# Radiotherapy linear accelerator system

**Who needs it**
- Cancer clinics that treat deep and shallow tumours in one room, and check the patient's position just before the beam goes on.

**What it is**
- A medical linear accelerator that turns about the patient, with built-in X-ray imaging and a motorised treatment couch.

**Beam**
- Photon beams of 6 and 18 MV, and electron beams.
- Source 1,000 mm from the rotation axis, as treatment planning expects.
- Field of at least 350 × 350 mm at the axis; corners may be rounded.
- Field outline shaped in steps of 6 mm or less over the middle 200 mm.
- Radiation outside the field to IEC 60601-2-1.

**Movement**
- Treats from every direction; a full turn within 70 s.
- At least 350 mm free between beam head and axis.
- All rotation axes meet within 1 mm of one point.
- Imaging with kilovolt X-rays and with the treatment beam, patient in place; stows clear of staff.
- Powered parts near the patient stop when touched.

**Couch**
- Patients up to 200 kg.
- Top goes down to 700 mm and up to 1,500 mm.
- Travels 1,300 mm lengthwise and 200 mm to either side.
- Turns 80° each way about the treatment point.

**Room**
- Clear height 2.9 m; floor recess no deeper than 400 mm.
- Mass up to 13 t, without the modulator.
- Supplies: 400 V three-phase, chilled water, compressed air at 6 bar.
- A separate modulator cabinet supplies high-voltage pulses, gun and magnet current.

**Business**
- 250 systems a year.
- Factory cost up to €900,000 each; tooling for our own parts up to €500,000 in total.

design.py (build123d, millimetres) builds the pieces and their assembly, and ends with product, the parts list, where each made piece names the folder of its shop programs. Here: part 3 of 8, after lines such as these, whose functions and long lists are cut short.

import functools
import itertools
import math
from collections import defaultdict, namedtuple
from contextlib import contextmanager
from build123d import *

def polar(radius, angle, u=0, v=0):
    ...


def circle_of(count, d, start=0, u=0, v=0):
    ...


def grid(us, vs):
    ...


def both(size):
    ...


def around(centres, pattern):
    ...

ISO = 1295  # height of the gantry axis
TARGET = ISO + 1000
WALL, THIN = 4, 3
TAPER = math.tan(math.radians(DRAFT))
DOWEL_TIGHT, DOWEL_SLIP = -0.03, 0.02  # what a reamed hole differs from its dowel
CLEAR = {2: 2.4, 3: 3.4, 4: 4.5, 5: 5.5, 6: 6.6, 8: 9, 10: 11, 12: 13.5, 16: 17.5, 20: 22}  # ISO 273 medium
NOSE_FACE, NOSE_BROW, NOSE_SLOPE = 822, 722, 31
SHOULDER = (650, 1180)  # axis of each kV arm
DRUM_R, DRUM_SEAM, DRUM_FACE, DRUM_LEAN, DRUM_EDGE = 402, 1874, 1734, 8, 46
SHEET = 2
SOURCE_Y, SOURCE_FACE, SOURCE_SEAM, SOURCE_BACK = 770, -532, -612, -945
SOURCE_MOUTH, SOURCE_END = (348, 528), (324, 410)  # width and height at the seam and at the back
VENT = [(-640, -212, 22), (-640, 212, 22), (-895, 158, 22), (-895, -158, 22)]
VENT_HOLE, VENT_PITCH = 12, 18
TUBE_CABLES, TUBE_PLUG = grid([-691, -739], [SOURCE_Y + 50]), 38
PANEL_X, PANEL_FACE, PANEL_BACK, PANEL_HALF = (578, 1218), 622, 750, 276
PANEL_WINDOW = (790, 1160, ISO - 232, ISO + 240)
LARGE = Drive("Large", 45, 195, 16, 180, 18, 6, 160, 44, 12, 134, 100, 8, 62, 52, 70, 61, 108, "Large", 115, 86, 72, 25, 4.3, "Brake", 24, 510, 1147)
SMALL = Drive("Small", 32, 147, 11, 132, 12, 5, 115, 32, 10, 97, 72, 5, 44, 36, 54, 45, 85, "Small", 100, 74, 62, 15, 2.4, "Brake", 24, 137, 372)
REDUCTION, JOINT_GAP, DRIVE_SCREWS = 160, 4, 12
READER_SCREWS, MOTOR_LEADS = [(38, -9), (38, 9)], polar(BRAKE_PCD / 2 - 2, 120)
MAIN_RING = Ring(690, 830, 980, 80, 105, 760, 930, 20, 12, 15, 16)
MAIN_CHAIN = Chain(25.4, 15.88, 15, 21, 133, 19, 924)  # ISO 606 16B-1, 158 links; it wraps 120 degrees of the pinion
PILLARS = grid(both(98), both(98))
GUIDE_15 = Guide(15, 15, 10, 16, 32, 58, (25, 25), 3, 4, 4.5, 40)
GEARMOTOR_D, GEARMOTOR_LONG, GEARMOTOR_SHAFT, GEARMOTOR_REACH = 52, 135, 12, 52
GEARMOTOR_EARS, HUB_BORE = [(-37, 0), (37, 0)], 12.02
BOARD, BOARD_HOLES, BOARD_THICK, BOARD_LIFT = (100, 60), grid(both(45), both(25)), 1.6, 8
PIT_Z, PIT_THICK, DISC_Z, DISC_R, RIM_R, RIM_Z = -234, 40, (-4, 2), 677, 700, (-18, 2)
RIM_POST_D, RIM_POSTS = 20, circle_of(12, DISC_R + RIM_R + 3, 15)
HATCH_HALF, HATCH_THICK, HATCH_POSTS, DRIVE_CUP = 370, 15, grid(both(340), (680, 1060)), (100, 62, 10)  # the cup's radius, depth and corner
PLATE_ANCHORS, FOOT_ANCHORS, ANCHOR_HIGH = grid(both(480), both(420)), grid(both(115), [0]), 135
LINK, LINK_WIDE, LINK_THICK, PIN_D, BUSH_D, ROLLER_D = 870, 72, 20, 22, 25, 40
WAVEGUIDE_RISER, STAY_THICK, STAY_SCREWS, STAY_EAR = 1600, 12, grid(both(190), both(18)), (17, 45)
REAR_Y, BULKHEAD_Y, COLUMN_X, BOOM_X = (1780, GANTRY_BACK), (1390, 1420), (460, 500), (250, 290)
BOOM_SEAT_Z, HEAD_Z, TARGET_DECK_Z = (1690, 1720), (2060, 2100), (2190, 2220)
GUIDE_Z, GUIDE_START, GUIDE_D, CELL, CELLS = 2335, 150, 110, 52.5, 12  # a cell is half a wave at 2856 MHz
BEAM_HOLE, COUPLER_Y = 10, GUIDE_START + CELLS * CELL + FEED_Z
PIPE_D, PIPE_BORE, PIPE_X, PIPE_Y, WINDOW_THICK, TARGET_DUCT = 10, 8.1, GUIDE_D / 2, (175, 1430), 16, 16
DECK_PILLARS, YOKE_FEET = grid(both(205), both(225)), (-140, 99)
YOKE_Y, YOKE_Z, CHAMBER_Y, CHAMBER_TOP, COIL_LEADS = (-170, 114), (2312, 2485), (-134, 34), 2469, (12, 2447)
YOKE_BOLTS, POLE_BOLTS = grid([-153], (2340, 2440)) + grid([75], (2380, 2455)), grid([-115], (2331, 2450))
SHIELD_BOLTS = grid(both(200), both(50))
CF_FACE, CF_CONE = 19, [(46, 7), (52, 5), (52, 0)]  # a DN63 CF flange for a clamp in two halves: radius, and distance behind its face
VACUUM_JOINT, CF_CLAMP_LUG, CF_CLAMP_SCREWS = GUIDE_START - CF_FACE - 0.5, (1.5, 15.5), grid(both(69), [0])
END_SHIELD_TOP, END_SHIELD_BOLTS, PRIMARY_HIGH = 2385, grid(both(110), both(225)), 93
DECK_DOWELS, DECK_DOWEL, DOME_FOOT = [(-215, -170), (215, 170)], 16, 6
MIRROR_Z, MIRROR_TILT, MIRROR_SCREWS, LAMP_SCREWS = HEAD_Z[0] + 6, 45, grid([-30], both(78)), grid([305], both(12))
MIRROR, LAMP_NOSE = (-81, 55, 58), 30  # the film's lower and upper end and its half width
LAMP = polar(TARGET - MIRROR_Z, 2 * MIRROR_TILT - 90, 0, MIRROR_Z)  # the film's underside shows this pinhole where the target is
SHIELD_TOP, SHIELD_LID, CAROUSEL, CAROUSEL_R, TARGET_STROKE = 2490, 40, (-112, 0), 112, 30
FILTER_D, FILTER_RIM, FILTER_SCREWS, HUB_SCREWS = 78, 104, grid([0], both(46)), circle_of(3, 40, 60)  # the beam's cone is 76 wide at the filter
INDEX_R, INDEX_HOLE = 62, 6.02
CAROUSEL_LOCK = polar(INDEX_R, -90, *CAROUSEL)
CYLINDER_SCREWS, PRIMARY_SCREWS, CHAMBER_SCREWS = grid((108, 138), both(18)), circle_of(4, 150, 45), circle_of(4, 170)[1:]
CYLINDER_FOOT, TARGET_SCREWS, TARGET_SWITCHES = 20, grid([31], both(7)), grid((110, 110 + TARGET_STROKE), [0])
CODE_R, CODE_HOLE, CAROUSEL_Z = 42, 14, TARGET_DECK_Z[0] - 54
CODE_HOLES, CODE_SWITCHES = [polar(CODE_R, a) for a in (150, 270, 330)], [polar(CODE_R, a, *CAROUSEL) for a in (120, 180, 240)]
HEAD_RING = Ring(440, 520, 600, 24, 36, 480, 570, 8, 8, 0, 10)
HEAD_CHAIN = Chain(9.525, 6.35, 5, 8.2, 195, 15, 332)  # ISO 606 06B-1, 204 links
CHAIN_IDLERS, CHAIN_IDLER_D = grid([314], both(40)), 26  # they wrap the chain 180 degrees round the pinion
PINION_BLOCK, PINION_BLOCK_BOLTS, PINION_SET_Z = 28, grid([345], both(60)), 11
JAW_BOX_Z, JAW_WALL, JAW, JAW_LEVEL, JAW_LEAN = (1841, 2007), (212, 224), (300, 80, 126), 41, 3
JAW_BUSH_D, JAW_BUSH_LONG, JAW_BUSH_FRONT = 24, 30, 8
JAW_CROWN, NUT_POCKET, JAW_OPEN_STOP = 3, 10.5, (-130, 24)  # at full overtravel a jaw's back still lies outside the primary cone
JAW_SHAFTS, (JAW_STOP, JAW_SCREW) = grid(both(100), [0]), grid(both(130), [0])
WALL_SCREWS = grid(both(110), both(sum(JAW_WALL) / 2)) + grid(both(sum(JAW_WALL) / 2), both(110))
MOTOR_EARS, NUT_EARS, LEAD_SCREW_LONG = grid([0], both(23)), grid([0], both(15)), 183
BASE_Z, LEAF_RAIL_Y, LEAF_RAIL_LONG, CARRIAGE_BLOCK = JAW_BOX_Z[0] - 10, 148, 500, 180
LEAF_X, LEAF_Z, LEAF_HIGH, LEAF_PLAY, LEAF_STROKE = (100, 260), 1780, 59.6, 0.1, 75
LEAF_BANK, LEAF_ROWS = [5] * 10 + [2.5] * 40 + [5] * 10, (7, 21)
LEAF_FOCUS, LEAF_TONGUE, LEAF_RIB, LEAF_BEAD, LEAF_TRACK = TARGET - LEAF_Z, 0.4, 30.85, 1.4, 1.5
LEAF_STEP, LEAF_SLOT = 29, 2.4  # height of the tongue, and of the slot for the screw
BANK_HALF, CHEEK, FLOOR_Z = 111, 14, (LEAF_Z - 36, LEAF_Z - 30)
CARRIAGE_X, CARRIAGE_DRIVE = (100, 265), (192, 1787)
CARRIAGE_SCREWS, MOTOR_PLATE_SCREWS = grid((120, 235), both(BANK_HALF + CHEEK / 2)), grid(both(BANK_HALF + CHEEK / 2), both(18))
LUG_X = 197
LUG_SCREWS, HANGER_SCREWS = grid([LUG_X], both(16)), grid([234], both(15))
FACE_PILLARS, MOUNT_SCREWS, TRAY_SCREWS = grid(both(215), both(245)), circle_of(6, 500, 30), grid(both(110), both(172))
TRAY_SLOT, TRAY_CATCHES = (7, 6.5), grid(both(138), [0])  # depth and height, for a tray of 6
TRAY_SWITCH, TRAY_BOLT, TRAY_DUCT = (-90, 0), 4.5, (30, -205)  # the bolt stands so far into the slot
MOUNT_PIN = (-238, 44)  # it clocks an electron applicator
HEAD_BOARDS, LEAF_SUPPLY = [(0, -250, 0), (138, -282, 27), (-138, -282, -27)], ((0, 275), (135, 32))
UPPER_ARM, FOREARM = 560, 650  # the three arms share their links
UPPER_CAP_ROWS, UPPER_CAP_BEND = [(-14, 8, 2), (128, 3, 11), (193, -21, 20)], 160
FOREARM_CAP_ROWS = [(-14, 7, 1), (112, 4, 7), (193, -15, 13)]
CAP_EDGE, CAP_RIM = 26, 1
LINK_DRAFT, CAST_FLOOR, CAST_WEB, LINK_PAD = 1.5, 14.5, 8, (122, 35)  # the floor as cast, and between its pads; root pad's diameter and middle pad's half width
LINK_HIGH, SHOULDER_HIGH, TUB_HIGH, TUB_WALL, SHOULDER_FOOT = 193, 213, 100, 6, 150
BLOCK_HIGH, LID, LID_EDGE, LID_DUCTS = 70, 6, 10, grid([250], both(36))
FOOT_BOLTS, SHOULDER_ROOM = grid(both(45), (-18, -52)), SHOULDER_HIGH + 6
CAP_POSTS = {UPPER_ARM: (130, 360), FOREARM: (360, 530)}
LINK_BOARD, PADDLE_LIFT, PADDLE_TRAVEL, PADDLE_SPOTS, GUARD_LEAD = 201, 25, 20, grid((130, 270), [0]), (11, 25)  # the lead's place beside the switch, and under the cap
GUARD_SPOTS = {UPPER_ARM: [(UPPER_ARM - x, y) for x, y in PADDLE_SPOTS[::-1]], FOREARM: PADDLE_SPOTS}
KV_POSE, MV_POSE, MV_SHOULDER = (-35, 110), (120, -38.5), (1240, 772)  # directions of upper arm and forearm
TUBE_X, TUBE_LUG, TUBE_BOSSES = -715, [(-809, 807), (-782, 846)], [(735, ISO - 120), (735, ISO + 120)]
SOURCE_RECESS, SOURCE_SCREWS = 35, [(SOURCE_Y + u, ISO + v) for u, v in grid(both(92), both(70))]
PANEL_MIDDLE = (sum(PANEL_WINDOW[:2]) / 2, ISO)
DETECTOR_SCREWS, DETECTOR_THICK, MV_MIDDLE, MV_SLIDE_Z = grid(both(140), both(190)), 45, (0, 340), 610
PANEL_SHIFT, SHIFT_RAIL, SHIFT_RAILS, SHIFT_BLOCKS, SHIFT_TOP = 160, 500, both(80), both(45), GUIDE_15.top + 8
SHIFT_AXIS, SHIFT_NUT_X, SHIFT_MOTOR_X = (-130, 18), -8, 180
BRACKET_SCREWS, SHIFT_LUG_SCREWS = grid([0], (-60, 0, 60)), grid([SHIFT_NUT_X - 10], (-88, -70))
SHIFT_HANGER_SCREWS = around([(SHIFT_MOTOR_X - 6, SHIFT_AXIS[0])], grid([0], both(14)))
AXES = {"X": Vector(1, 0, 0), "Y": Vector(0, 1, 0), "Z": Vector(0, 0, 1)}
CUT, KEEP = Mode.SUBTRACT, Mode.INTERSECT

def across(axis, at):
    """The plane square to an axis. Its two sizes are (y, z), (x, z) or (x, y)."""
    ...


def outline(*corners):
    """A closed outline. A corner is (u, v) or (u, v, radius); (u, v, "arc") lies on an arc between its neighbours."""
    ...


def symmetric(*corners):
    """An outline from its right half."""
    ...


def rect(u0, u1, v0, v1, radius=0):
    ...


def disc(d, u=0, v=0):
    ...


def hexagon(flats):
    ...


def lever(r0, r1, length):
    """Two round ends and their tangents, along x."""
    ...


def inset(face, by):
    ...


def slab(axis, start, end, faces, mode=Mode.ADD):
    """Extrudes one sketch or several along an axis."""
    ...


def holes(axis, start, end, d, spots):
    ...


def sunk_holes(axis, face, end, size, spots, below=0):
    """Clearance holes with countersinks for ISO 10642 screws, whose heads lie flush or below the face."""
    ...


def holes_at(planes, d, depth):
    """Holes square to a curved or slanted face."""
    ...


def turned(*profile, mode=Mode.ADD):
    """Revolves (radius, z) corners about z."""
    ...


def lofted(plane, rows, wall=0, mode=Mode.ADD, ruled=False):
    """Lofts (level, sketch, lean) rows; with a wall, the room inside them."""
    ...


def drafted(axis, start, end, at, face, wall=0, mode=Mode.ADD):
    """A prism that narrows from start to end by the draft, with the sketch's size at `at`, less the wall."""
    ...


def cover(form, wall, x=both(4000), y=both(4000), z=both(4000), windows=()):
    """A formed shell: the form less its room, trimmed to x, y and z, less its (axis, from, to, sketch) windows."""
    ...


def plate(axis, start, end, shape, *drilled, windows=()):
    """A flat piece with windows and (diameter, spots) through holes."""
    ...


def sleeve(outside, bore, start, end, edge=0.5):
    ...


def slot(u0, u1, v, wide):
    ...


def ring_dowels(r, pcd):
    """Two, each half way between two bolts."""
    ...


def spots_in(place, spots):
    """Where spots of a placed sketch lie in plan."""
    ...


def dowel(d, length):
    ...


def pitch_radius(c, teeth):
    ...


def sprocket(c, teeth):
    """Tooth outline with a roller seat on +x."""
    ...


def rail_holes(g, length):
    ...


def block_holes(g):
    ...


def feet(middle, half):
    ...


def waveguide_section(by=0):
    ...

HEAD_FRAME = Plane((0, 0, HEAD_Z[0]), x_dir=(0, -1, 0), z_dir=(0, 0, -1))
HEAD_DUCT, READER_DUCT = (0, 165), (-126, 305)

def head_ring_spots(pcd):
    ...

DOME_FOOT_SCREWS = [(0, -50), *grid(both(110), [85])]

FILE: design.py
def make_waveguide_stay():
    """Two are clamped round the waveguide where it stands, and screwed down through wide holes. They carry it, and turn the rotary joint by it."""
    seat, ear = STAY_EAR
    half = [(1, ear + 10), (seat, ear + 10), (seat, 35, 3), (208, 35, 4)]
    with BuildPart() as stay:
        add(plate("Z", 0, STAY_THICK, outline(*((x, -y, *r) for x, y, *r in half), *half[::-1]), (13, STAY_SCREWS[2:]), windows=[waveguide_section()]))
        for d, y in ((CLEAR[6], ear), (6, -ear)):
            holes("X", 1, seat, d, [(y, STAY_THICK / 2)])
    return stay.part


def make_target_deck():
    return plate("Z", *TARGET_DECK_Z, rect(*both(BOOM_X[0] - 4), -255, 255, 20), (131, [(0, 0)]), (24, [CAROUSEL]), (46, [HEAD_DUCT]), (CLEAR[16], DECK_PILLARS),
                 (8, PRIMARY_SCREWS), (16, [CAROUSEL_LOCK]), (5, CYLINDER_SCREWS), (CLEAR[5], around([CAROUSEL], [s[::-1] for s in GEARMOTOR_EARS])),
                 (CLEAR[12], grid(both(50), YOKE_FEET) + SHIELD_BOLTS + END_SHIELD_BOLTS), (DECK_DOWEL + DOWEL_SLIP, DECK_DOWELS))


def make_deck_pillar():
    return sleeve(38, 18, HEAD_Z[1], TARGET_DECK_Z[0], 0)


def make_primary_collimator():
    low, high = TARGET_DECK_Z
    cone = lambda z: (TARGET - z) * math.tan(math.radians(14))
    with BuildPart() as block:
        turned((cone(low), 0), (64, 0), (65, 1), (65, high - low), (85, high - low), (85, high - low + 12), (65, high - low + 12),
               (65, PRIMARY_HIGH), (cone(low + PRIMARY_HIGH), PRIMARY_HIGH))
        holes("Z", high - low, high - low + 12, CLEAR[8], PRIMARY_SCREWS)
    return block.part


def carousel_ports():
    """The first lies in the beam, and the last stays open."""
    return [Rot(0, 0, angle) * Pos(CAROUSEL_R, 0, 6) for angle in (-90, 30, -30, -150, 150)]


def make_carousel():
    """Its flat lets it pass between the boom plates."""
    spots = lambda pattern: [tuple((port * Pos(*spot)).position)[:2] for port in carousel_ports() for spot in pattern]
    return plate("Z", 0, 6, disc(2 * CAROUSEL_R + FILTER_RIM), (FILTER_D, spots([(0, 0)])), (4, spots(FILTER_SCREWS) + HUB_SCREWS),
                 (INDEX_HOLE, circle_of(6, 2 * INDEX_R)), (CODE_HOLE, CODE_HOLES), windows=[rect(-200, 200, 132, 200)])


def make_carousel_hub():
    with BuildPart() as hub:
        turned((HUB_BORE / 2, 6), (26, 6), (26, 12), (14, 12), (14, 46), (HUB_BORE / 2, 46))
        holes("Z", 6, 12, CLEAR[4], HUB_SCREWS)
        holes("X", 14, 0, 5, [(0, 38)])
    return hub.part


def make_lock_solenoid():
    with BuildPart() as coil:
        turned((3.02, -68), (6.5, -68), (6.5, -20), (8, -20), (8, 0), (13, 0), (13, 50), (0, 50), (0, 0.1), (3.02, 0.1))
    return coil.part


def make_solenoid_pin():
    with BuildPart() as pin:
        turned((0, -72), (1.5, -72), (2.98, -69), (2.98, 0), (0, 0))
    return pin.part


def filter_cone(*profile):
    with BuildPart() as cone:
        turned((0, 0), (FILTER_RIM / 2, 0), (FILTER_RIM / 2, 4), (FILTER_D / 2, 4), *profile)
        holes("Z", 0, 4, CLEAR[4], FILTER_SCREWS)
    return cone.part


def make_flattening_filter():
    """For 6 MV: the middle passes 1 / 2.3 of what the edge does."""
    return filter_cone((20, 13), (2, 28), (0, 28))


def make_high_energy_filter():
    """For 18 MV: the middle passes 1 / 4.5 of what the edge does."""
    return filter_cone((24, 9), (12, 16), (1.5, 24), (0, 24))


def make_thin_foil():
    """For electrons to 9 MeV; the thicker foil scatters those above."""
    return plate("Z", 0, 0.2, disc(FILTER_RIM), (CLEAR[4], FILTER_SCREWS))


def make_scattering_foil():
    return plate("Z", 0, 0.5, disc(FILTER_RIM), (CLEAR[4], FILTER_SCREWS))


def make_ion_chamber():
    with BuildPart() as chamber:
        turned((0, 8), (66, 8), (66, 0), (94, 0), (94, 8), (75, 8), (75, 28), (60, 28), (60, 25), (0, 25))
        holes("Z", 0, 8, CLEAR[5], CHAMBER_SCREWS)
    return chamber.part


def make_target_cylinder():
    with BuildPart() as cylinder:
        add(plate("Z", TARGET_DECK_Z[1], TARGET + 15, rect(96, 150, -26, 26, 4), (CLEAR[5], CYLINDER_SCREWS)))
        slab("X", 96, 116 + TARGET_STROKE, Pos(0, TARGET) * rect(-6.05, 6.05, -6.05, 6.05, 3), CUT)
        holes("Z", TARGET + 15, TARGET_DECK_Z[1] + CYLINDER_FOOT, 10, CYLINDER_SCREWS)
        holes("Z", TARGET + 15, TARGET, 8, TARGET_SWITCHES)
    return cylinder.part


def make_target_rod():
    """Its end has a pilot and a shoulder for the target, and a tongue that clocks it."""
    with BuildPart() as rod:
        slab("X", 45, 116, Pos(0, TARGET) * rect(-6, 6, -6, 6, 3))
        slab("Y", -12, 12, Pos(0, TARGET) * outline((45, -6), (51, -6), (51, 10), (25, 10), (25, 6), (45, 6)))
        add(Pos(39, 0, TARGET) * Rot(0, 90, 0) * dowel(5.96, 8))
        holes("Z", TARGET + 6, TARGET + 10, CLEAR[4], TARGET_SCREWS)
    return rod.part


def make_target():
    with BuildPart() as bar:
        slab("X", -15, 45, rect(-12.5, 12.5, -6, 6))
        holes("X", 45, 36, 6, [(0, 0)])
        holes("Z", -6, 6, 4, TARGET_SCREWS)
        holes("Y", -12.5, 12.5, PIPE_BORE, [(TARGET_DUCT, 0)])
    return bar.part


def make_magnet_yoke():
    low, (front, rear), (arch, top) = TARGET_DECK_Z[1], YOKE_Y, YOKE_Z
    shape = outline((front, low), (front + 60, low), (front + 60, arch, 10), (rear - 30, arch, 10), (rear - 30, low), (rear, low), (rear, top, 25), (front, top, 25))
    with BuildPart() as yoke:
        add(plate("X", -30, 30, shape, (CLEAR[10], YOKE_BOLTS + POLE_BOLTS), (32, [COIL_LEADS])))
        holes("Z", low, low + 36, 12, grid([0], YOKE_FEET))
    return yoke.part


def make_yoke_back():
    """It lies between the two yokes, round three sides of the chamber, and closes the magnet's circuit."""
    (front, rear), (arch, top), (first, last), roof, neck = YOKE_Y, YOKE_Z, CHAMBER_Y, CHAMBER_TOP + 2, GUIDE_Z + 20
    shape = outline((front, arch), (first - 2, arch), (first - 2, roof, 10), (last + 2, roof, 10), (last + 2, neck), (rear, neck), (rear, top, 25), (front, top, 25))
    return plate("X", -20, 20, shape, (10, YOKE_BOLTS))


def on_guide(y, way=(0, 1, 0)):
    return Plane((0, y, GUIDE_Z), x_dir=AXES["Z"].cross(Vector(way)), z_dir=way).location


def make_bend_chamber():
    """Bellows in its neck let the guide be aligned and grow with heat."""
    folds = [corner for z in range(18, 50, 6) for corner in ((13, z), (18, z + 1), (18, z + 3), (13, z + 4))]
    face, bore = VACUUM_JOINT - 0.5, BEAM_HOLE / 2 + 1
    with BuildPart() as neck:
        turned((bore, 0), *CF_CONE[::-1], (CF_CONE[0][0], 12), (13, 12), *folds, (13, face - CHAMBER_Y[1]), (bore, face - CHAMBER_Y[1]))
    with BuildPart() as chamber:
        add(plate("X", -20, 20, rect(*CHAMBER_Y, YOKE_Z[0], CHAMBER_TOP, 8), (10, POLE_BOLTS)))
        add(on_guide(face, (0, -1, 0)) * neck.part)
    return chamber.part


def clamp_half(hole):
    """Two screws draw the halves' V-groove over the two flanges' cones."""
    (hub, back), (rim, edge), _ = CF_CONE
    with BuildPart() as half:
        turned((hub + 1.5, -11), (61, -11), (61, 11), (hub + 1.5, 11), (hub + 1.5, back), (rim + 1.5, edge), (rim + 1.5, -edge), (hub + 1.5, -back))
        slab("Y", *CF_CLAMP_LUG, [rect(*sorted((side * 55, side * 78)), -11, 11) for side in both(1)])
        slab("Y", -70, CF_CLAMP_LUG[0], rect(-70, 70, -20, 20), CUT)
        holes("Y", *CF_CLAMP_LUG, hole, CF_CLAMP_SCREWS)
    return half.part


def make_vacuum_clamp():
    return clamp_half(CLEAR[8])


def make_clamp_cradle():
    return clamp_half(8)


def make_side_shield():
    low = TARGET_DECK_Z[1]
    with BuildPart() as shield:
        slab("X", -45, 45, symmetric((190, low), (190, 2390), (110, SHIELD_TOP)))
        for face, deep in ((low, 36), (SHIELD_TOP, -32)):
            holes("Z", face, face + deep, 12, grid([0], both(SHIELD_BOLTS[0][1])))
    return shield.part


def make_top_shield():
    return plate("Z", SHIELD_TOP, SHIELD_TOP + SHIELD_LID, slot(-120, 120, 0, 230), (CLEAR[12], SHIELD_BOLTS), (6, DOME_FOOT_SCREWS))


def make_front_shield():
    """Drawn behind the target, like the rear one; its wings overlap the side shields."""
    low = TARGET_DECK_Z[1]
    with BuildPart() as shield:
        slab("Z", low, END_SHIELD_TOP, symmetric((120, 191, 8), (120, 150), (154, 150), (154, 191), (190, 191), (190, 277)))
        holes("Z", low, low + 36, 12, END_SHIELD_BOLTS[1::2])
    return shield.part


def make_rear_shield():
    with BuildPart() as shield:
        add(make_front_shield())
        slab("Y", 140, 290, rect(*both(PIPE_X + 9), GUIDE_Z - GUIDE_D / 2 - 4, 2500, 55), CUT)
    return shield.part


def make_field_mirror():
    """The film rises toward the lamp, and its underside throws the light down the beam."""
    (low, high, half), seat = MIRROR, HEAD_Z[0]
    film = Pos(0, 0, MIRROR_Z) * Rot(0, -MIRROR_TILT, 0)
    (x0, z0), (x1, z1) = (polar(s, MIRROR_TILT, 1, MIRROR_Z) for s in (low - 1, high - 12))
    with BuildPart() as unit:
        extrude(film * outline((low, -half), (high - 11, -half), (high, 12 - half), (high, half - 12), (high - 11, half), (low, half)), 0.3)
        for side in both(1):
            slab("Y", side * half, side * (half + 3), outline((x0, z0), (x1, z1), (x1 - 12, z1), (-42, seat), (x0, z0 + 20)))
            slab("Y", side * (half + 3), side * 88, rect(-42, -15, seat - 3, seat))
        holes("Z", seat - 3, seat, CLEAR[5], MIRROR_SCREWS)
    return unit.part


def make_field_lamp():
    """Its nose, with the pinhole, hangs in the head plate's window."""
    (x, z), low = LAMP, HEAD_Z[1]
    with BuildPart() as lamp:
        add(plate("Z", low, low + 3, rect(x, x + 86, -20, 20, 3), (CLEAR[5], LAMP_SCREWS)))
        slab("X", x, x + 64, rect(-17, 17, low + 3, low + 38))
        slab("X", x, x + LAMP_NOSE, rect(-14, 14, z - 4, low))
        holes("X", x, x + 8, 2, [(0, z)])
    return lamp.part


# ======== Collimator
def dowel_slot(r):
    """The second dowel of an inner ring only clocks what it carries, in a radial slot."""
    x, y = ring_dowels(r, r.inner_pcd)[1]
    return Rot(0, 0, math.degrees(math.atan2(y, x))) * slot(r.inner_pcd / 2 - 1.5, r.inner_pcd / 2 + 1.5, 0, r.dowel + DOWEL_SLIP)


def make_head_sprocket():
    r = HEAD_RING
    return plate("Z", 0, HEAD_CHAIN.tooth, sprocket(HEAD_CHAIN, HEAD_CHAIN.wheel), (r.bore, [(0, 0)]), (CLEAR[8], circle_of(r.count, r.inner_pcd, r.start)),
                 (r.dowel, ring_dowels(r, r.inner_pcd)[:1]), windows=[dowel_slot(r)])


def make_head_pinion():
    """Its long hub runs in the pinion block's bush, and the short one takes two set screws."""
    with BuildPart() as pinion:
        slab("Z", 0, HEAD_CHAIN.tooth, sprocket(HEAD_CHAIN, HEAD_CHAIN.pinion))
        slab("Z", -30, 0, disc(PIN_D - 0.06))
        slab("Z", 0, PINION_SET_Z + 5, disc(28))
        holes("Z", -30, PINION_SET_Z + 5, GEARMOTOR_SHAFT, [(0, 0)])
        for axis in "XY":
            holes(axis, 14, 0, 5, [(0, PINION_SET_Z)])
    return pinion.part


def make_pinion_block():
    axle = [(HEAD_CHAIN.centres, 0)]
    return plate("Z", 0, PINION_BLOCK, rect(302, 372, -72, 72), (BUSH_D, axle), (CLEAR[5], around(axle, [ear[::-1] for ear in GEARMOTOR_EARS])),
                 (10, CHAIN_IDLERS), (CLEAR[8], PINION_BLOCK_BOLTS))


def make_idler_stud():
    with BuildPart() as stud:
        turned((0, -20), (5, -20), (5, 0), (9, 0), (9, 4.4), (6, 4.4), (6, 16.6), (9, 16.6), (9, 18), (0, 18))
        slab("Z", 18, 14, hexagon(5), CUT)
    return stud.part


def make_idler_roller():
    return sleeve(CHAIN_IDLER_D, 12.1, 4.5, 16.5)


def make_head_chain():
    """Round the wheel at the origin, behind both idlers, and round the pinion on +x."""
    c, (x, y) = HEAD_CHAIN, CHAIN_IDLERS[1]
    big, small, idle = pitch_radius(c, c.wheel), pitch_radius(c, c.pinion), (CHAIN_IDLER_D + c.plate) / 2
    off_pinion = math.degrees(math.atan2(y, x - c.centres) - math.acos((small + idle) / math.hypot(x - c.centres, y)))
    off_wheel = math.degrees(math.atan2(y, x) + math.acos((big + idle) / math.hypot(x, y)))

    def loop(by):
        half = [polar(small + by, off_pinion, c.centres), polar(by - idle, off_pinion, x, y), (*polar(by - idle, (off_pinion + off_wheel) / 2, x, y), "arc"),
                polar(by - idle, off_wheel, x, y), polar(big + by, off_wheel)]
        return outline((c.centres + small + by, 0, "arc"), *half, (-big - by, 0, "arc"), *((u, -v, *kind) for u, v, *kind in reversed(half)))

    half = [polar(big, a) for a in (360 * k / c.wheel for k in range(c.wheel)) if off_wheel < a <= 180]
    half += [polar(k * c.pitch, off_wheel - 90, *half[0]) for k in range(1, 6)]
    half += [polar(-idle, a, x, y) for a in (34, 70)] + [polar(small, off_pinion, c.centres - 13)]
    half += [polar(small, a, c.centres) for a in (360 * k / c.pinion for k in range(c.pinion)) if a < off_pinion + 180 / c.pinion]
    inner, outer = c.tooth * 0.06, c.tooth * 0.4
    with BuildPart() as chain:
        band = loop(c.plate / 2) - loop(-c.plate / 2)
        slab("Z", -outer, -inner, band)
        slab("Z", c.tooth + inner, c.tooth + outer, band)
        slab("Z", -inner, c.tooth + inner, [disc(c.roller, u, v) for u, v in half + [(u, -v) for u, v in half if v > 1]])
    return chain.part


def make_collimator_top():
    high = JAW_BOX_Z[1]
    with BuildPart() as top:
        add(plate("Z", high, high + 12, disc(574), (CLEAR[8], head_ring_spots(HEAD_RING.inner_pcd)), (30, [(178, 60)]), (190, [(0, 0)]),
                  (HEAD_RING.dowel, spots_in(HEAD_FRAME.location, ring_dowels(HEAD_RING, HEAD_RING.inner_pcd)))))
        sunk_holes("Z", high + 12, high, 6, WALL_SCREWS)
    return top.part


def make_jaw_wall():
    half, level = (JAW_BOX_Z[1] - JAW_BOX_Z[0]) / 2, [(0, JAW_LEVEL)]
    screw = around(level, [JAW_SCREW, JAW_STOP])
    with BuildPart() as wall:
        add(plate("Z", *JAW_WALL, rect(-160, 160, -half, half), (CLEAR[6], around(level, JAW_SHAFTS)), (14, screw), (CLEAR[4], around(screw, MOTOR_EARS))))
        for side in both(1):
            holes("Y", side * half, side * (half - 17), 6, grid(both(110), [sum(JAW_WALL) / 2]))
    return wall.part


def make_jaw():
    """Travels along z; its face is crowned, so that the edge of the beam is a tangent at every opening."""
    wide, high, long = JAW
    lean = high / 2 * math.tan(math.radians(JAW_LEAN))
    with BuildPart() as jaw:
        slab("X", *both(wide / 2), outline((-high / 2, JAW_CROWN + lean), (0, 0, "arc"), (high / 2, JAW_CROWN - lean), (high / 2, long), (-high / 2, long)))
        holes("Z", -10, long, JAW_BUSH_D, JAW_SHAFTS)
        holes("Z", -10, long, 18.5, [JAW_SCREW])
        slab("Z", long, long - NUT_POCKET, Pos(*JAW_SCREW) * rect(-11.5, 11.5, -28, 28, 8), CUT)  # for the nut, and the heads of the motor's screws
        holes("Z", long - NUT_POCKET, long - 29, 4, around([JAW_SCREW], NUT_EARS))
        holes("Z", long, long - 36, 10, [JAW_STOP, JAW_OPEN_STOP])
    return jaw.part


def make_jaw_bush():
    return sleeve(JAW_BUSH_D + 0.06, 16.05, -JAW_BUSH_LONG, 0, 0)


def tapped_rod(d, length, size):
    with BuildPart() as rod:
        slab("Z", 0, length, disc(d))
        holes("Z", 0, 3 * size + 2, size, [(0, 0)])
        holes("Z", length, length - 3 * size - 2, size, [(0, 0)])
    return rod.part


def make_jaw_shaft():
    return tapped_rod(16, 2 * JAW_WALL[0], 6)


def make_screw_motor():
    with BuildPart() as motor:
        turned((0, 0), (16, 0), (16, 30), (15, 30), (15, 66), (12, 66), (12, 78), (0, 78))
        slab("Z", 0, 8, rect(-6, 6, -29, 29, 5))
        holes("Z", 0, 8, 4, MOTOR_EARS)
        holes("Z", 0, 20.1, 10.1, [(0, 0)])
    return motor.part


def make_lead_screw():
    return plate("Z", -LEAD_SCREW_LONG, 20, disc(10))


def make_lead_nut():
    with BuildPart() as nut:
        add(plate("Z", 0, 6, rect(-11, 11, -20, 20, 8), (CLEAR[4], NUT_EARS)))
        slab("Z", -20, 0, disc(18))
        holes("Z", -20, 6, 10.1, [(0, 0)])
    return nut.part


def head_boards():
    return [Pos(x, y, BASE_Z) * Rot(180, 0, -turn) for x, y, turn in HEAD_BOARDS]


def hanger_spots():
    return [(side * x, CARRIAGE_DRIVE[0] + y) for side in both(1) for x, y in HANGER_SCREWS]


def make_collimator_base():
    boards = [tuple((place * Pos(*s)).position)[:2] for place in head_boards() for s in BOARD_HOLES]
    return plate("Z", BASE_Z, JAW_BOX_Z[0], disc(730), (CLEAR[6], WALL_SCREWS + FACE_PILLARS), (CLEAR[5], hanger_spots()), (4, feet(*LEAF_SUPPLY)),
                 (3, boards + around(grid([0], both(LEAF_RAIL_Y)), rail_holes(GUIDE_15, LEAF_RAIL_LONG))), (266, [(0, 0)]), (40, [(0, -325)]))


def leaf_places():
    """Thickness, motor row and place of each leaf. They fan out from the target."""
    half, edge, lean = [], 0, 0
    for thick in LEAF_BANK[len(LEAF_BANK) // 2:]:
        wedge = (thick + LEAF_PLAY) / LEAF_FOCUS
        pitch = (thick + LEAF_PLAY) / math.cos(lean + wedge / 2)
        half.append((edge + pitch / 2, math.degrees(lean + wedge / 2)))
        edge, lean = edge + pitch, lean + wedge
    places = []
    for k, (thick, (y, lean)) in enumerate(zip(LEAF_BANK, [(-y, -lean) for y, lean in reversed(half)] + half)):
        row = LEAF_ROWS[0] if thick > 3 or k % 4 in (1, 2) else LEAF_ROWS[1]
        places.append((thick, row if k % 2 else -row, Pos(0, y, 0) * Rot(lean, 0, 0)))
    return places


def leaf_drive(row):
    """The place of a leaf's screw, in the middle of its thickness."""
    return Pos(0, LEAF_TONGUE if abs(row) < LEAF_STEP / 2 else 0, row)


def leaf_tracks(side):
    """Place across the bank and floor of each leaf's groove, in the roof (1) or the floor (-1)."""
    beads = [(place * Pos(0, 0, side * LEAF_RIB)).position for _, _, place in leaf_places()]
    return [(round(bead.Y, 2), round(LEAF_Z + bead.Z + side * LEAF_TRACK / 2, 2)) for bead in beads]


def cut_tracks(side):
    slab("X", *CARRIAGE_X, [Pos(y, 0) * rect(*both(LEAF_TRACK / 2), *sorted((LEAF_Z, z))) for y, z in leaf_tracks(side)], CUT)


def leaf(thick, row):
    """A wedge whose middle half is stepped aside, so that no gap between two leaves runs straight through. A guide bead runs along each edge."""
    tip, tail, half, top = *LEAF_X, LEAF_HIGH / 2, LEAF_RIB + LEAF_BEAD
    taper = half * (thick + LEAF_PLAY) / LEAF_FOCUS / 2
    wedge = symmetric((thick / 2 + taper, -half), (thick / 2 - taper, half))
    stepped, groove = Pos(LEAF_TONGUE, 0) * wedge, LEAF_STEP / 2 + (1.2 if thick > 3 else 0.4)
    with BuildSketch() as section:
        add([wedge, stepped & rect(0, thick, *both(LEAF_STEP / 2))])
        add([rect(-0.45, 0.45, *both(LEAF_RIB)), *(disc(LEAF_BEAD, 0, z) for z in both(LEAF_RIB))])
        add(rect(-thick, 0, *both(groove)) - stepped, mode=CUT)
    with BuildPart() as blade:
        slab("X", tip - 1, tail, section.sketch.face())
        slab("Y", -thick, thick, outline((tip + 6, top), (tip, 0, "arc"), (tip + 6, -top), (tail, -top), (tail, top)), KEEP)
        for window in (slot(tail - 88, tail + 10, row, LEAF_SLOT), rect(tail - 16, tail - 6, row - 5, row + 5)):
            slab("Y", -thick, thick, window, CUT)
    return blade.part


LEAVES = {(5, LEAF_ROWS[0]): "Wide leaf", (2.5, LEAF_ROWS[0]): "Inner row leaf", (2.5, LEAF_ROWS[1]): "Outer row leaf",
          (5, -LEAF_ROWS[0]): "Low wide leaf", (2.5, -LEAF_ROWS[0]): "Low inner row leaf", (2.5, -LEAF_ROWS[1]): "Low outer row leaf"}


def make_leaf_motor():
    face = CARRIAGE_X[1] + 6
    with BuildPart() as motor:
        slab("X", face, face + 45, disc(8))
        slab("X", CARRIAGE_X[1], face, disc(5))
        slab("X", LEAF_X[1] - 87, CARRIAGE_X[1], disc(1.6))
    return motor.part


def make_leaf_nut():
    return plate("X", LEAF_X[1] - 16, LEAF_X[1] - 6, rect(-1.15, 1.15, -5, 5), (1.7, [(0, 0)]))


ROOF_Z = BASE_Z - GUIDE_15.top


def make_carriage_roof():
    lugs = around(grid([0], both(CARRIAGE_DRIVE[0])), LUG_SCREWS)
    with BuildPart() as roof:
        slab("Z", ROOF_Z - 5, ROOF_Z, [rect(*CARRIAGE_X, -167, 167, 3), rect(LUG_X - 12, LUG_X + 12, -217, 217, 3)])
        holes("Z", ROOF_Z - 5, ROOF_Z, 5, CARRIAGE_SCREWS)
        holes("Z", ROOF_Z - 5, ROOF_Z, CLEAR[4], lugs)
        holes("Z", ROOF_Z - 5, ROOF_Z, CLEAR[3], around(grid([CARRIAGE_BLOCK], both(LEAF_RAIL_Y)), block_holes(GUIDE_15)))
        cut_tracks(1)
    return roof.part


def make_carriage_floor():
    with BuildPart() as floor:
        slab("Z", *FLOOR_Z, rect(*CARRIAGE_X, *both(BANK_HALF + CHEEK), 3))
        sunk_holes("Z", *FLOOR_Z, 5, CARRIAGE_SCREWS)
        cut_tracks(-1)
    return floor.part


def make_carriage_cheek():
    with BuildPart() as cheek:
        slab("X", *CARRIAGE_X, rect(*both(CHEEK / 2), -30, 30))
        holes("Z", -30, 30, CLEAR[5], [(x, 0) for x, _ in CARRIAGE_SCREWS[::2]])
        holes("X", CARRIAGE_X[1], CARRIAGE_X[1] - 18, 5, grid([0], both(18)))
    return cheek.part


def make_leaf_motor_plate():
    return plate("X", CARRIAGE_X[1], CARRIAGE_X[1] + 6, rect(*both(BANK_HALF + CHEEK), -32, 32, 3), (CLEAR[5], MOTOR_PLATE_SCREWS),
                 (5, [tuple((place * leaf_drive(row)).position)[1:] for _, row, place in leaf_places()]))


def make_carriage_lug():
    top = ROOF_Z - 5 - CARRIAGE_DRIVE[1]
    with BuildPart() as lug:
        add(plate("Z", -20, 0, rect(-22.5, 22.5, -22, top), (18.5, [(0, 0)]), (4, NUT_EARS)))
        holes("Y", top, top - 13, 4, [(y, -10) for _, y in LUG_SCREWS])
    return lug.part


def make_motor_hanger():
    top = BASE_Z - CARRIAGE_DRIVE[1]
    with BuildPart() as hanger:
        add(plate("Z", -12, 0, rect(-22.5, 22.5, -32, top), (14, [(0, 0)]), (CLEAR[4], MOTOR_EARS)))
        holes("Y", top, top - 16, 5, [(y, -6) for _, y in HANGER_SCREWS])
    return hanger.part


FACE_Z = (DRUM_FACE + WALL, DRUM_FACE + WALL + 5)


def make_face_pillar():
    return tapped_rod(16, BASE_Z - FACE_Z[1], 6)


def make_face_plate():
    with BuildPart() as face:
        add(plate("Z", *FACE_Z, disc(680), (5, MOUNT_SCREWS), (14, [TRAY_DUCT]), windows=[rect(-122, 122, -122, 122, 30)]))
        sunk_holes("Z", *FACE_Z, 6, FACE_PILLARS)
    return face.part


def make_crosshair_window():
    return plate("Z", FACE_Z[0] - 1, FACE_Z[0], rect(-138, 138, -138, 138, 36))


def make_accessory_mount():
    with BuildPart() as mount:
        add(plate("Z", DRUM_FACE - 12, DRUM_FACE, disc(540), (5, TRAY_SCREWS), (14, [TRAY_DUCT]), (10 + DOWEL_TIGHT, [MOUNT_PIN]),
                  windows=[rect(-150, 150, -150, 150, 40), rect(175, 215, -45, 45, 8), rect(-215, -175, -45, 45, 8)]))
        sunk_holes("Z", DRUM_FACE - 12, DRUM_FACE, 5, MOUNT_SCREWS, below=1)
    return mount.part


def make_tray_guide():
    """A tray slides in its slot up to a stop screw, and the latch's bolt springs out behind it. A ball plunger in the other guide steadies it."""
    with BuildPart() as guide:
        add(plate("Z", -7.5, 7.5, rect(-150, 150, -12.5, 12.5), (CLEAR[5], grid(both(110), [0]))))
        slab("X", -150, 150, rect(-12.5, TRAY_SLOT[0] - 12.5, *both(TRAY_SLOT[1] / 2)), CUT)
        holes("Y", -12.5, 12.5, 8, [*TRAY_CATCHES, TRAY_SWITCH])
    return guide.part


def bolt_section(play=0):
    """The flat keeps the bevel toward the slot's mouth."""
    return disc(5 + 2 * play) & rect(-3, 3, -3, 2 + play)


def make_tray_latch():
    """z = 0 is the floor of the tray's slot."""
    shoulder = TRAY_SLOT[0] - 25
    with BuildPart() as latch:
        turned((0, 0), (3.5, 0), (4, -0.5), (4, shoulder), (0, shoulder))
        slab("Z", shoulder, shoulder - 16, hexagon(12))
        slab("Z", 0, shoulder - 16, bolt_section(0.03), CUT)
    return latch.part


def make_tray_bolt():
    """A tray pushes it back by the bevel; its square back holds the tray until the knob is pulled."""
    knob = TRAY_SLOT[0] - 41
    with BuildPart() as bolt:
        slab("Z", knob, TRAY_BOLT, bolt_section())
        slab("Y", -3, 3, outline((3, -0.5), (3, TRAY_BOLT), (2.5 - TRAY_BOLT, TRAY_BOLT)), CUT)
        turned((0, knob), (4, knob), (4, knob - 6), (7, knob - 9), (7, knob - 13, 2), (0, knob - 13))
    return bolt.part


# ======== Imaging arms. A link's joint face is z = 0, and its inside lies below that.
def link_plan(length, tip):
    return lever(LARGE.hub, tip.hub, length)


def shoulder_plan():
    return outline((*polar(LARGE.hub, 105),), (LARGE.hub, 0, "arc"), polar(LARGE.hub, -105), (-SHOULDER_FOOT, -71.6), (-SHOULDER_FOOT, 71.6))


def reducer_seat(u, x):
    holes("Z", 0, -u.floor, u.body + 0.1, [(x, 0)])
    holes("Z", 0, -u.floor, u.screw, circle_of(u.count, u.pcd, 30, x))


def lid_screws(length, tip):
    """Six along each flank, and three round the root."""
    xs = [30 + (length - 100) * k / 5 for k in range(6)]
    flanks = [(x, side * round(LARGE.hub + (tip.hub - LARGE.hub) * x / length - LID_EDGE, 1)) for x in xs for side in both(1)]
    return flanks + [polar(LARGE.hub - LID_EDGE, angle) for angle in (120, 180, 240)]


def link_room(length, tip):
    """The tub's inside, with a boss for each of the lid's screws."""
    room = inset(link_plan(length, tip), TUB_WALL) - [disc(16, *spot) for spot in lid_screws(length, tip)]
    return Face(room.face().outer_wire().offset_2d(-11).offset_2d(11))

def link_lid(length, tip):
    """It closes the tub to a box."""
    return plate("Z", -TUB_HIGH - LID, -TUB_HIGH, link_plan(length, tip), (CLEAR[6], lid_screws(length, tip)), (tip.stator + 12, [(length, 0)]),
                 (18, grid(CAP_POSTS[length], [0])), (22, [(0, 0), *LID_DUCTS]), *((8, [spot]) for spot in GUARD_SPOTS[length]))


def make_upper_arm_lid():
    return link_lid(UPPER_ARM, LARGE)


def make_forearm_lid():
    return link_lid(FOREARM, SMALL)


def link_casting(length, tip, stock=0):
    """The tub as it leaves the sand, with stock on its joint face and its rim."""
    plan, slope = link_plan(length, tip), math.tan(math.radians(LINK_DRAFT))
    rim = Plane.XY.offset(-TUB_HIGH - stock)
    flank = lambda x: LARGE.hub + (tip.hub - LARGE.hub) * x / length - 26
    start, end, inner = LINK_PAD[0] / 2 + 10, length - tip.hub - 10, LINK_PAD[1] + 4
    with BuildPart() as tub:
        extrude(rim * inset(plan, -stock * slope), TUB_HIGH + 2 * stock, dir=AXES["Z"], taper=LINK_DRAFT)
        extrude(rim * inset(link_room(length, tip), -stock * slope), TUB_HIGH + stock - CAST_FLOOR, dir=AXES["Z"], taper=LINK_DRAFT, mode=CUT)
        fillet(tub.edges().filter_by_position(Axis.Z, -CAST_FLOOR - 0.1, -CAST_FLOOR + 0.1), 3)
        for side in both(1):
            web = outline(*((x, side * y, 10) for x, y in ((start, inner), (end, inner), (end, flank(end)), (start, flank(start)))))
            extrude(Plane.XY.offset(-CAST_FLOOR) * web, CAST_FLOOR - CAST_WEB, dir=AXES["Z"], taper=45, mode=CUT)
    return tub.part


def link_pads(length, tip):
    """Thickness and outline of the floor where it is milled: under the root's screws, the board and the posts, and the reducer's flange."""
    return [(LARGE.floor, (disc(LINK_PAD[0]) + rect(0, length, *both(LINK_PAD[1]))).face()), (tip.floor, disc(tip.flange + 2, length, 0))]


def link(length, tip):
    with BuildPart() as tub:
        add(link_casting(length, tip))
        for floor, pad in link_pads(length, tip):
            slab("Z", -floor, -TUB_HIGH, pad, CUT)
        holes("Z", -TUB_HIGH, 18 - TUB_HIGH, 6, lid_screws(length, tip))
        reducer_seat(tip, length)
        for d, spots in ((40, [(0, 0)]), (CLEAR[8], circle_of(DRIVE_SCREWS, LARGE.out_pcd)), (8, grid(CAP_POSTS[length], [0])), (3, around([(LINK_BOARD, 0)], BOARD_HOLES))):
            holes("Z", 0, -LARGE.floor, d, spots)
    return tub.part


def make_upper_arm():
    return link(UPPER_ARM, LARGE)


def make_forearm():
    return link(FOREARM, SMALL)


def make_shoulder_block():
    with BuildPart() as block:
        slab("Z", 0, -BLOCK_HIGH, shoulder_plan())
        holes("Z", -LARGE.floor, -BLOCK_HIGH, 2 * (LARGE.hub - TUB_WALL), [(0, 0)])
        reducer_seat(LARGE, 0)
        holes("X", -SHOULDER_FOOT, 36 - SHOULDER_FOOT, 12, FOOT_BOLTS)
        holes("Z", -BLOCK_HIGH, 18 - BLOCK_HIGH, 8, [SHOULDER_POST])
    return block.part


SHOULDER_POST = (-112, 0)


def cap_form(plan, rows, wall, bend=0):
    """It sheathes the whole link, and narrows from the joint face to a round back."""
    with BuildPart() as form:
        lofted(Plane.XY, [(-depth, inset(plan, -out), -lean) for depth, out, lean in rows], wall, ruled=True)
        if bend:
            fillet(form.edges().group_by(Axis.Z)[2], bend - wall)
        if wall:
            slab("Z", wall - LINK_HIGH, -300, inset(plan, -20), CUT)
        fillet(form.edges().group_by(Axis.Z)[0], CAP_EDGE - wall)
    return form.part


def upper_cap_form(wall):
    return cap_form(link_plan(UPPER_ARM, LARGE), UPPER_CAP_ROWS, wall, UPPER_CAP_BEND)


def forearm_cap_form(wall):
    return cap_form(link_plan(FOREARM, SMALL), FOREARM_CAP_ROWS, wall)


def shoulder_cap_form(wall):
    plan = Rot(0, 0, 180) * lever(LARGE.hub, 70, SHOULDER_FOOT - 72)
    with BuildPart() as form:
        extrude(Plane.XY.offset(20 - BLOCK_HIGH) * inset(plan, wall - 0.7), SHOULDER_HIGH - BLOCK_HIGH + 20 - wall, dir=(0, 0, -1), taper=2)
        fillet(form.edges().group_by(Axis.Z)[0], 16 - wall)
    return form.part


def link_cap(form, posts, windows=(), switches=(), rim=CAP_RIM):
    with BuildPart() as cap:
        add(cover(form, THIN, z=(-300, -rim), windows=windows))
        holes("Z", -300, -150, CLEAR[5], grid(posts, [0]))
        if switches:
            holes("Z", -300, -150, 16.5, switches)
    return cap.part


def make_upper_arm_cap():
    return link_cap(upper_cap_form, CAP_POSTS[UPPER_ARM], switches=GUARD_SPOTS[UPPER_ARM])


def make_forearm_cap():
    return link_cap(forearm_cap_form, CAP_POSTS[FOREARM], switches=GUARD_SPOTS[FOREARM])


def shoulder_cap_windows():
    return [("Z", -240, -190, window) for window in (disc(30), disc(26, *MOTOR_LEADS))]


def make_shoulder_cap():
    return link_cap(shoulder_cap_form, SHOULDER_POST[:1], shoulder_cap_windows(), rim=BLOCK_HIGH + CAP_RIM)


def cap_post(length, flats=13, stud=(8, 10)):
    with BuildPart() as post:
        slab("Z", 0, length, hexagon(flats))
        slab("Z", length, length + stud[1], disc(stud[0]))
        holes("Z", 0, 16, 5, [(0, 0)])
    return post.part


def make_paddle():
    """A collision guard, which rides on the plungers of two switches."""
    with BuildPart() as paddle:
        slab("Z", 0, 8, lever(LARGE.hub - 4, 50, PADDLE_SPOTS[1][0]))
        sunk_holes("Z", 8, 0, 5, PADDLE_SPOTS)
    return paddle.part


def make_guard_switch():
    """It stands on the link's lid in place of a post, and a nut holds the cap on its shoulder. z = 0 is the cap's outside."""
    top, foot, floor = PADDLE_LIFT - PADDLE_TRAVEL, TUB_HIGH + LID - LINK_HIGH, -2 * PADDLE_TRAVEL - 20
    with BuildPart() as switch:
        turned((0, foot - 10), (4, foot - 10), (4, foot), (11, foot), (11, -THIN), (8, -THIN), (8, top), (5.05, top), (5.05, floor), (0, floor))
        slab("Z", foot, foot + 12, hexagon(24))
    return switch.part


def make_guard_plunger():
    with BuildPart() as plunger:
        slab("Z", -PADDLE_TRAVEL - 20, PADDLE_LIFT, disc(10))
        holes("Z", PADDLE_LIFT, PADDLE_LIFT - 15, 5, [(0, 0)])
    return plunger.part


def make_touch_sensor():
    return plate("Z", 0, 3, rect(-50, 50, -20, 20, 4))


def wrist_of(pose):
    return polar(FOREARM, pose[1], *polar(UPPER_ARM, pose[0]))


KV_WRIST = (SHOULDER[0] + wrist_of(KV_POSE)[0], SHOULDER[1] - wrist_of(KV_POSE)[1])
MV_WRIST = tuple(s - w for s, w in zip(MV_SHOULDER, wrist_of(MV_POSE)))
BRACKET_THICK = 15


def wrist_holes(u, v):
    return (30, [(u, v)]), (CLEAR[5], circle_of(DRIVE_SCREWS, SMALL.out_pcd, 0, u, v))


def make_source_bracket():
    x, y, low = -KV_WRIST[0], KV_WRIST[1], ISO + JOINT_GAP / 2
    return plate("Z", low, low + BRACKET_THICK, Pos(x, y) * Rot(0, 0, -35) * lever(56, 48, 95), *wrist_holes(x, y), (10, TUBE_LUG), (152, [(TUBE_X, SOURCE_Y)]))


def make_x_ray_tube():
    face, lug = SOURCE_FACE - SOURCE_RECESS - THIN, ISO + JOINT_GAP / 2 + BRACKET_THICK
    with BuildPart() as tube:
        slab("Z", ISO - 205, ISO + 205, disc(150, TUBE_X, SOURCE_Y))
        slab("Z", ISO - 205, ISO - 225, [disc(TUBE_PLUG, *spot) for spot in TUBE_CABLES])
        slab("X", TUBE_X + 50, face, Pos(SOURCE_Y, ISO) * rect(-104, 104, -215, 215, 70))
        slab("X", face, face - 25, [Pos(SOURCE_Y, ISO) * rect(-36, 36, -40, 40, 4), disc(56, SOURCE_Y, ISO + 150)], CUT)
        slab("X", TUBE_X, SOURCE_BACK + THIN, [disc(20, *s) for s in TUBE_BOSSES])
        slab("Z", lug, lug + 45, Pos(TUBE_X, SOURCE_Y) * Rot(0, 0, 145) * rect(0, 118, -42, 42, 10))
        holes("Z", lug, lug + 45, CLEAR[10], TUBE_LUG)
        holes("X", face, face - 12, 5, SOURCE_SCREWS)
        holes("X", SOURCE_BACK + THIN, SOURCE_BACK + THIN + 12, 5, TUBE_BOSSES)
    return tube.part


def source_section(size, radius):
    return Pos(SOURCE_Y, ISO) * rect(*both(size[0] / 2), *both(size[1] / 2), radius)


SOURCE_TAPER = [(m - e) / 2 / (SOURCE_SEAM - SOURCE_BACK) for m, e in zip(SOURCE_MOUTH, SOURCE_END)]
VENT_SIDE = Plane((SOURCE_SEAM, SOURCE_Y - SOURCE_MOUTH[0] / 2, ISO), x_dir=(1, -SOURCE_TAPER[0], 0), z_dir=(-SOURCE_TAPER[0], -1, 0))


@functools.cache
def source_form(wall):
    size = lambda x: [m + 2 * t * (x - SOURCE_SEAM) - 2 * wall for m, t in zip(SOURCE_MOUTH, SOURCE_TAPER)]
    with BuildPart() as form:
        loft([across("X", x) * source_section(size(x), 40 - wall) for x in (SOURCE_BACK + wall, SOURCE_SEAM + 30)])
        fillet(form.edges().group_by(Axis.X)[0], 28 - wall)
    return form.part


def source_windows():
    low, high = ISO - LINK_HIGH - 9, ISO + 28
    return [("Y", 560, 640, Pos(0, ISO) * outline(*VENT)), ("Y", 980, 870, rect(-1000, -560, low, high)), ("X", -990, -900, rect(785, 1000, low, high, 12))]


def source_underside(x):
    return ISO - SOURCE_MOUTH[1] / 2 + SOURCE_TAPER[1] * (SOURCE_SEAM - x)


def make_source_housing():
    with BuildPart() as housing:
        add(cover(source_form, THIN, x=(-1000, SOURCE_SEAM - 1), windows=source_windows()))
        holes("X", -1000, -900, CLEAR[5], TUBE_BOSSES)
        holes_at([Plane((x, y, source_underside(x)), z_dir=(SOURCE_TAPER[1], 0, 1)) for x, y in TUBE_CABLES], TUBE_PLUG + 6, 10)  # the plugs pass through them
    return housing.part


def make_vent_panel():
    field = Pos(-SOURCE_SEAM, 0) * outline(*VENT)
    rows = [(-VENT_PITCH * 0.866 * i, VENT_PITCH * (k + i % 2 / 2)) for i in range(20) for k in range(-13, 13)]
    open_area = inset(field, VENT_HOLE / 2 + 1)
    return plate("Z", -THIN - 1.5, -THIN, inset(field, -7), (VENT_HOLE, [s for s in rows if open_area.is_inside(s)]))


@functools.cache
def source_cap_form(wall):
    floor = SOURCE_FACE - SOURCE_RECESS - wall
    with BuildPart() as form:
        loft([across("X", x) * inset(source_section(SOURCE_MOUTH, 40), wall + 0.1 * (x - SOURCE_SEAM)) for x in (SOURCE_SEAM - 20, SOURCE_FACE - wall)])
        fillet(form.edges().group_by(Axis.X)[-1], 16 - wall)
        loft([across("X", x) * inset(source_section((250, 466), 118), 0.5 * (SOURCE_FACE - x) - 1.12 * wall) for x in (floor, SOURCE_FACE + 5)], mode=CUT)
        rims = [e for e in form.edges() if abs((e @ 0.5).Y - SOURCE_Y) < 135 and abs((e @ 0.5).Z - ISO) < 238 and e.bounding_box().size.X < 0.1]
        fillet([e for e in rims if (e @ 0.5).X > floor + 1 and source_section((256, 472), 120).is_inside(((e @ 0.5).Y, (e @ 0.5).Z))], 7 - wall)
    return form.part


def source_cap_windows():
    quarter = [(78, 130, 25), (40, 130, 10), (40, 195, 36)]
    return [("X", -520, -590, Pos(SOURCE_Y, ISO) * symmetric(*((u, -v, r) for u, v, r in reversed(quarter)), *quarter))]


def make_source_cap():
    with BuildPart() as cap:
        add(cover(source_cap_form, THIN, x=(SOURCE_SEAM + 1, 0), windows=source_cap_windows()))
        holes("X", -590, -550, CLEAR[5], SOURCE_SCREWS)
    return cap.part


def make_cable_guard():
    shape = outline((-905, source_underside(-905)), (-880, 968, 80), (-622, 968), (-622, source_underside(-622)))
    with BuildPart() as guard:
        slab("Y", 652, 800, shape)
        slab("Y", 655, 800, inset(shape, THIN), CUT)
        slab("Z", 1000, 1100, rect(-765, -665, 785, 835, 8), CUT)
    return guard.part


TRAY_Y = (PANEL_BACK - 12, PANEL_BACK - 2)
PANEL_SCREWS, PANEL_DUCT, GUARD_DUCT, IMAGER_DUCT = (700, 1100), (1060, ISO - 70), (740, ISO + 200), (30, 305)
PANEL_SLIDE = Plane((KV_WRIST[0], TRAY_Y[1], ISO - (JOINT_GAP + BRACKET_THICK) / 2), x_dir=(0, 0, -1), z_dir=(0, 1, 0))


def on_slide(slide, spots):
    """The x and z of spots on a cross slide."""
    return [tuple(slide.from_local_coords(spot))[::2] for spot in spots]


def slide_holes(slide, front):
    """In a tray, for the rails and the motor of its cross slide."""
    holes("Y", front, slide.origin.Y, 3, on_slide(slide, around(grid([0], SHIFT_RAILS), rail_holes(GUIDE_15, SHIFT_RAIL))))
    sunk_holes("Y", front, slide.origin.Y, 5, on_slide(slide, SHIFT_HANGER_SCREWS))


def shift_block_spots():
    return around(grid(SHIFT_BLOCKS, SHIFT_RAILS), block_holes(GUIDE_15))


def make_shift_plate():
    with BuildPart() as saddle:
        add(plate("Z", GUIDE_15.top, SHIFT_TOP, rect(-75, 75, -98, 98, 4), (CLEAR[3], shift_block_spots()), (4, SHIFT_LUG_SCREWS)))
        sunk_holes("Z", GUIDE_15.top, SHIFT_TOP, 8, BRACKET_SCREWS)
    return saddle.part


def make_shift_lug():
    (y, z), top = SHIFT_AXIS, SHIFT_TOP + 6
    shape = outline((y - 23, z - 14), (y + 28, z - 14), (y + 28, SHIFT_TOP, 2), (-62, SHIFT_TOP), (-62, top), (y - 23, top))
    with BuildPart() as lug:
        add(plate("X", SHIFT_NUT_X - 20, SHIFT_NUT_X, shape, (18.5, [SHIFT_AXIS]), (4, around([SHIFT_AXIS], [ear[::-1] for ear in NUT_EARS]))))
        holes("Z", SHIFT_TOP, top, CLEAR[4], SHIFT_LUG_SCREWS)
    return lug.part


def make_shift_hanger():
    y, _ = SHIFT_AXIS
    with BuildPart() as hanger:
        add(plate("X", SHIFT_MOTOR_X - 12, SHIFT_MOTOR_X, rect(y - 30, y + 30, 0, 35), (14, [SHIFT_AXIS]), (CLEAR[4], around([SHIFT_AXIS], [ear[::-1] for ear in MOTOR_EARS]))))
        holes("Z", 0, 15, 5, SHIFT_HANGER_SCREWS)
    return hanger.part


def make_shift_screw():
    return plate("Z", SHIFT_NUT_X - SHIFT_MOTOR_X - PANEL_SHIFT - 22, 20, disc(10))


@functools.cache
def panel_form(wall):
    side = lambda k, y, *radius: (PANEL_X[k] + (2 * k - 1) * (y - TRAY_Y[0]) * TAPER, y, *radius)
    plan = outline(side(0, PANEL_BACK + 40), side(0, PANEL_FACE + 45, 30), (PANEL_X[0] + 105, PANEL_FACE, 60), side(1, PANEL_FACE, 24), side(1, PANEL_BACK + 40))
    with BuildPart() as form:
        slab("Z", 900, 1700, inset(plan, wall))
        drafted("Y", 900, 500, TRAY_Y[0], rect(400, 1400, ISO - PANEL_HALF, ISO + PANEL_HALF), wall, KEEP)
        fillet([e for e in form.edges() if abs((e @ 0.5).Z - ISO) > 100 and (e @ 0.5).Y < PANEL_BACK + 20], 16 - wall)
    return form.part


def panel_seats():
    y = sum(TRAY_Y) / 2
    return [Plane((x, y, ISO + side * (PANEL_HALF + (y - TRAY_Y[0]) * TAPER)), z_dir=(0, -TAPER, side)) for side in both(1) for x in PANEL_SCREWS]


def panel_windows():
    return [("Y", 600, 640, rect(*PANEL_WINDOW, 38))]


def make_panel_cover():
    with BuildPart() as shell:
        add(cover(panel_form, THIN, y=(500, PANEL_BACK), windows=panel_windows()))
        holes_at(panel_seats(), CLEAR[5], 10)
    return shell.part


def make_panel_rim():
    notches = [disc(24, x + side, ISO) for x, side in zip(PANEL_WINDOW, both(22))]
    return plate("Y", PANEL_FACE - 8, PANEL_FACE, inset(rect(*PANEL_WINDOW, 38), -20), windows=[rect(*PANEL_WINDOW, 38), *notches])


def make_panel_rib():
    return plate("Y", PANEL_FACE - THIN, PANEL_FACE, rect(PANEL_WINDOW[0] - 72, PANEL_WINDOW[0] - 52, ISO - 245, ISO + 245, 9))


def make_panel_window():
    return plate("Y", PANEL_FACE + THIN, PANEL_FACE + THIN + 2, inset(rect(*PANEL_WINDOW, 38), -14))


def make_panel_tray():
    half = PANEL_HALF - THIN
    with BuildPart() as tray:
        add(plate("Y", *TRAY_Y, rect(PANEL_X[0] + THIN, PANEL_X[1] - THIN, ISO - half, ISO + half, 14), (24, [PANEL_DUCT]), (14, [GUARD_DUCT])))
        sunk_holes("Y", TRAY_Y[1], TRAY_Y[0], 6, around([PANEL_MIDDLE], DETECTOR_SCREWS))
        slide_holes(PANEL_SLIDE, TRAY_Y[0])
        holes_at(panel_seats(), 5, 16 + THIN)
    return tray.part


def make_panel_bracket():
    (x, y), top, foot = KV_WRIST, ISO - JOINT_GAP / 2, TRAY_Y[1] + SHIFT_TOP
    with BuildPart() as bracket:
        add(plate("Z", top - BRACKET_THICK, top, Pos(x, 0) * symmetric((95, foot), (52, y + 56, 45)), *wrist_holes(x, y)))
        holes("Y", foot, foot + 24, 8, on_slide(PANEL_SLIDE, BRACKET_SCREWS))
    return bracket.part


def make_detector():
    """Its back is z = 0, and it looks along +z."""
    with BuildPart() as panel:
        slab("Z", 0, DETECTOR_THICK, rect(-165, 165, -220, 220, 12))
        holes("Z", 0, 12, 6, DETECTOR_SCREWS)
    return panel.part


DOOR_PANEL_Y, DOOR_POST, DOOR_STUDS = (NOSE_FACE + WALL, NOSE_FACE + WALL + SHEET), 50, grid(both(254), (220, 660))
MV_TRAY_Y = (DOOR_PANEL_Y[1] + DOOR_POST, DOOR_PANEL_Y[1] + DOOR_POST + 8)
IMAGER_SLIDE = Plane(((JOINT_GAP + BRACKET_THICK) / 2, MV_TRAY_Y[1], MV_SLIDE_Z), x_dir=(-1, 0, 0), z_dir=(0, 1, 0))


def mv_detector_spots():
    return around([MV_MIDDLE], [s[::-1] for s in DETECTOR_SCREWS])


def imager_outline():
    return rect(-265, 265, 172, 700, 12)


def make_door_panel():
    return plate("Y", *DOOR_PANEL_Y, imager_outline(), (5, DOOR_STUDS))


def make_door_stud():
    return plate("Z", 0, 16, disc(5))


def make_lock_nut():
    with BuildPart() as nut:
        slab("Z", 0, 4.7, hexagon(8))
        slab("Z", 4.7, 6.2, disc(7.2))
        holes("Z", 0, 6.2, 5, [(0, 0)])
    return nut.part


def make_imager_tray():
    with BuildPart() as tray:
        add(plate("Y", *MV_TRAY_Y, imager_outline(), (CLEAR[5], DOOR_STUDS), (24, [IMAGER_DUCT])))
        sunk_holes("Y", MV_TRAY_Y[1], MV_TRAY_Y[0], 6, mv_detector_spots())
        slide_holes(IMAGER_SLIDE, MV_TRAY_Y[0])
    return tray.part


def make_imager_bracket():
    (y, z), side, foot = MV_WRIST, JOINT_GAP / 2, MV_TRAY_Y[1] + SHIFT_TOP
    shape = outline((foot, MV_SLIDE_Z - 85), (y + 56, z - 62, 45), (y + 56, z + 58, 45), (foot, MV_SLIDE_Z + 95))
    with BuildPart() as bracket:
        add(plate("X", side, side + BRACKET_THICK, shape, *wrist_holes(y, z)))
        holes("Y", foot, foot + 24, 8, on_slide(IMAGER_SLIDE, BRACKET_SCREWS))
    return bracket.part


# ======== Turntable and couch
def make_pit_plate():
    r, pinion, edge = MAIN_RING, [(0, MAIN_CHAIN.centres)], RIM_R + 25
    shape = symmetric((0, -edge, "arc"), polar(edge, 40), (polar(edge, 40)[0], MAIN_CHAIN.centres + 170))
    return plate("Z", PIT_Z - PIT_THICK, PIT_Z, shape, (500, [(0, 0)]), (190, pinion), (r.screw, circle_of(r.count, r.outer_pcd, r.start)),
                 (12, around(pinion, PILLARS)), (r.dowel, circle_of(2, r.outer_pcd)), (CLEAR[20], PLATE_ANCHORS), (RIM_POST_D + 0.1, RIM_POSTS + HATCH_POSTS))
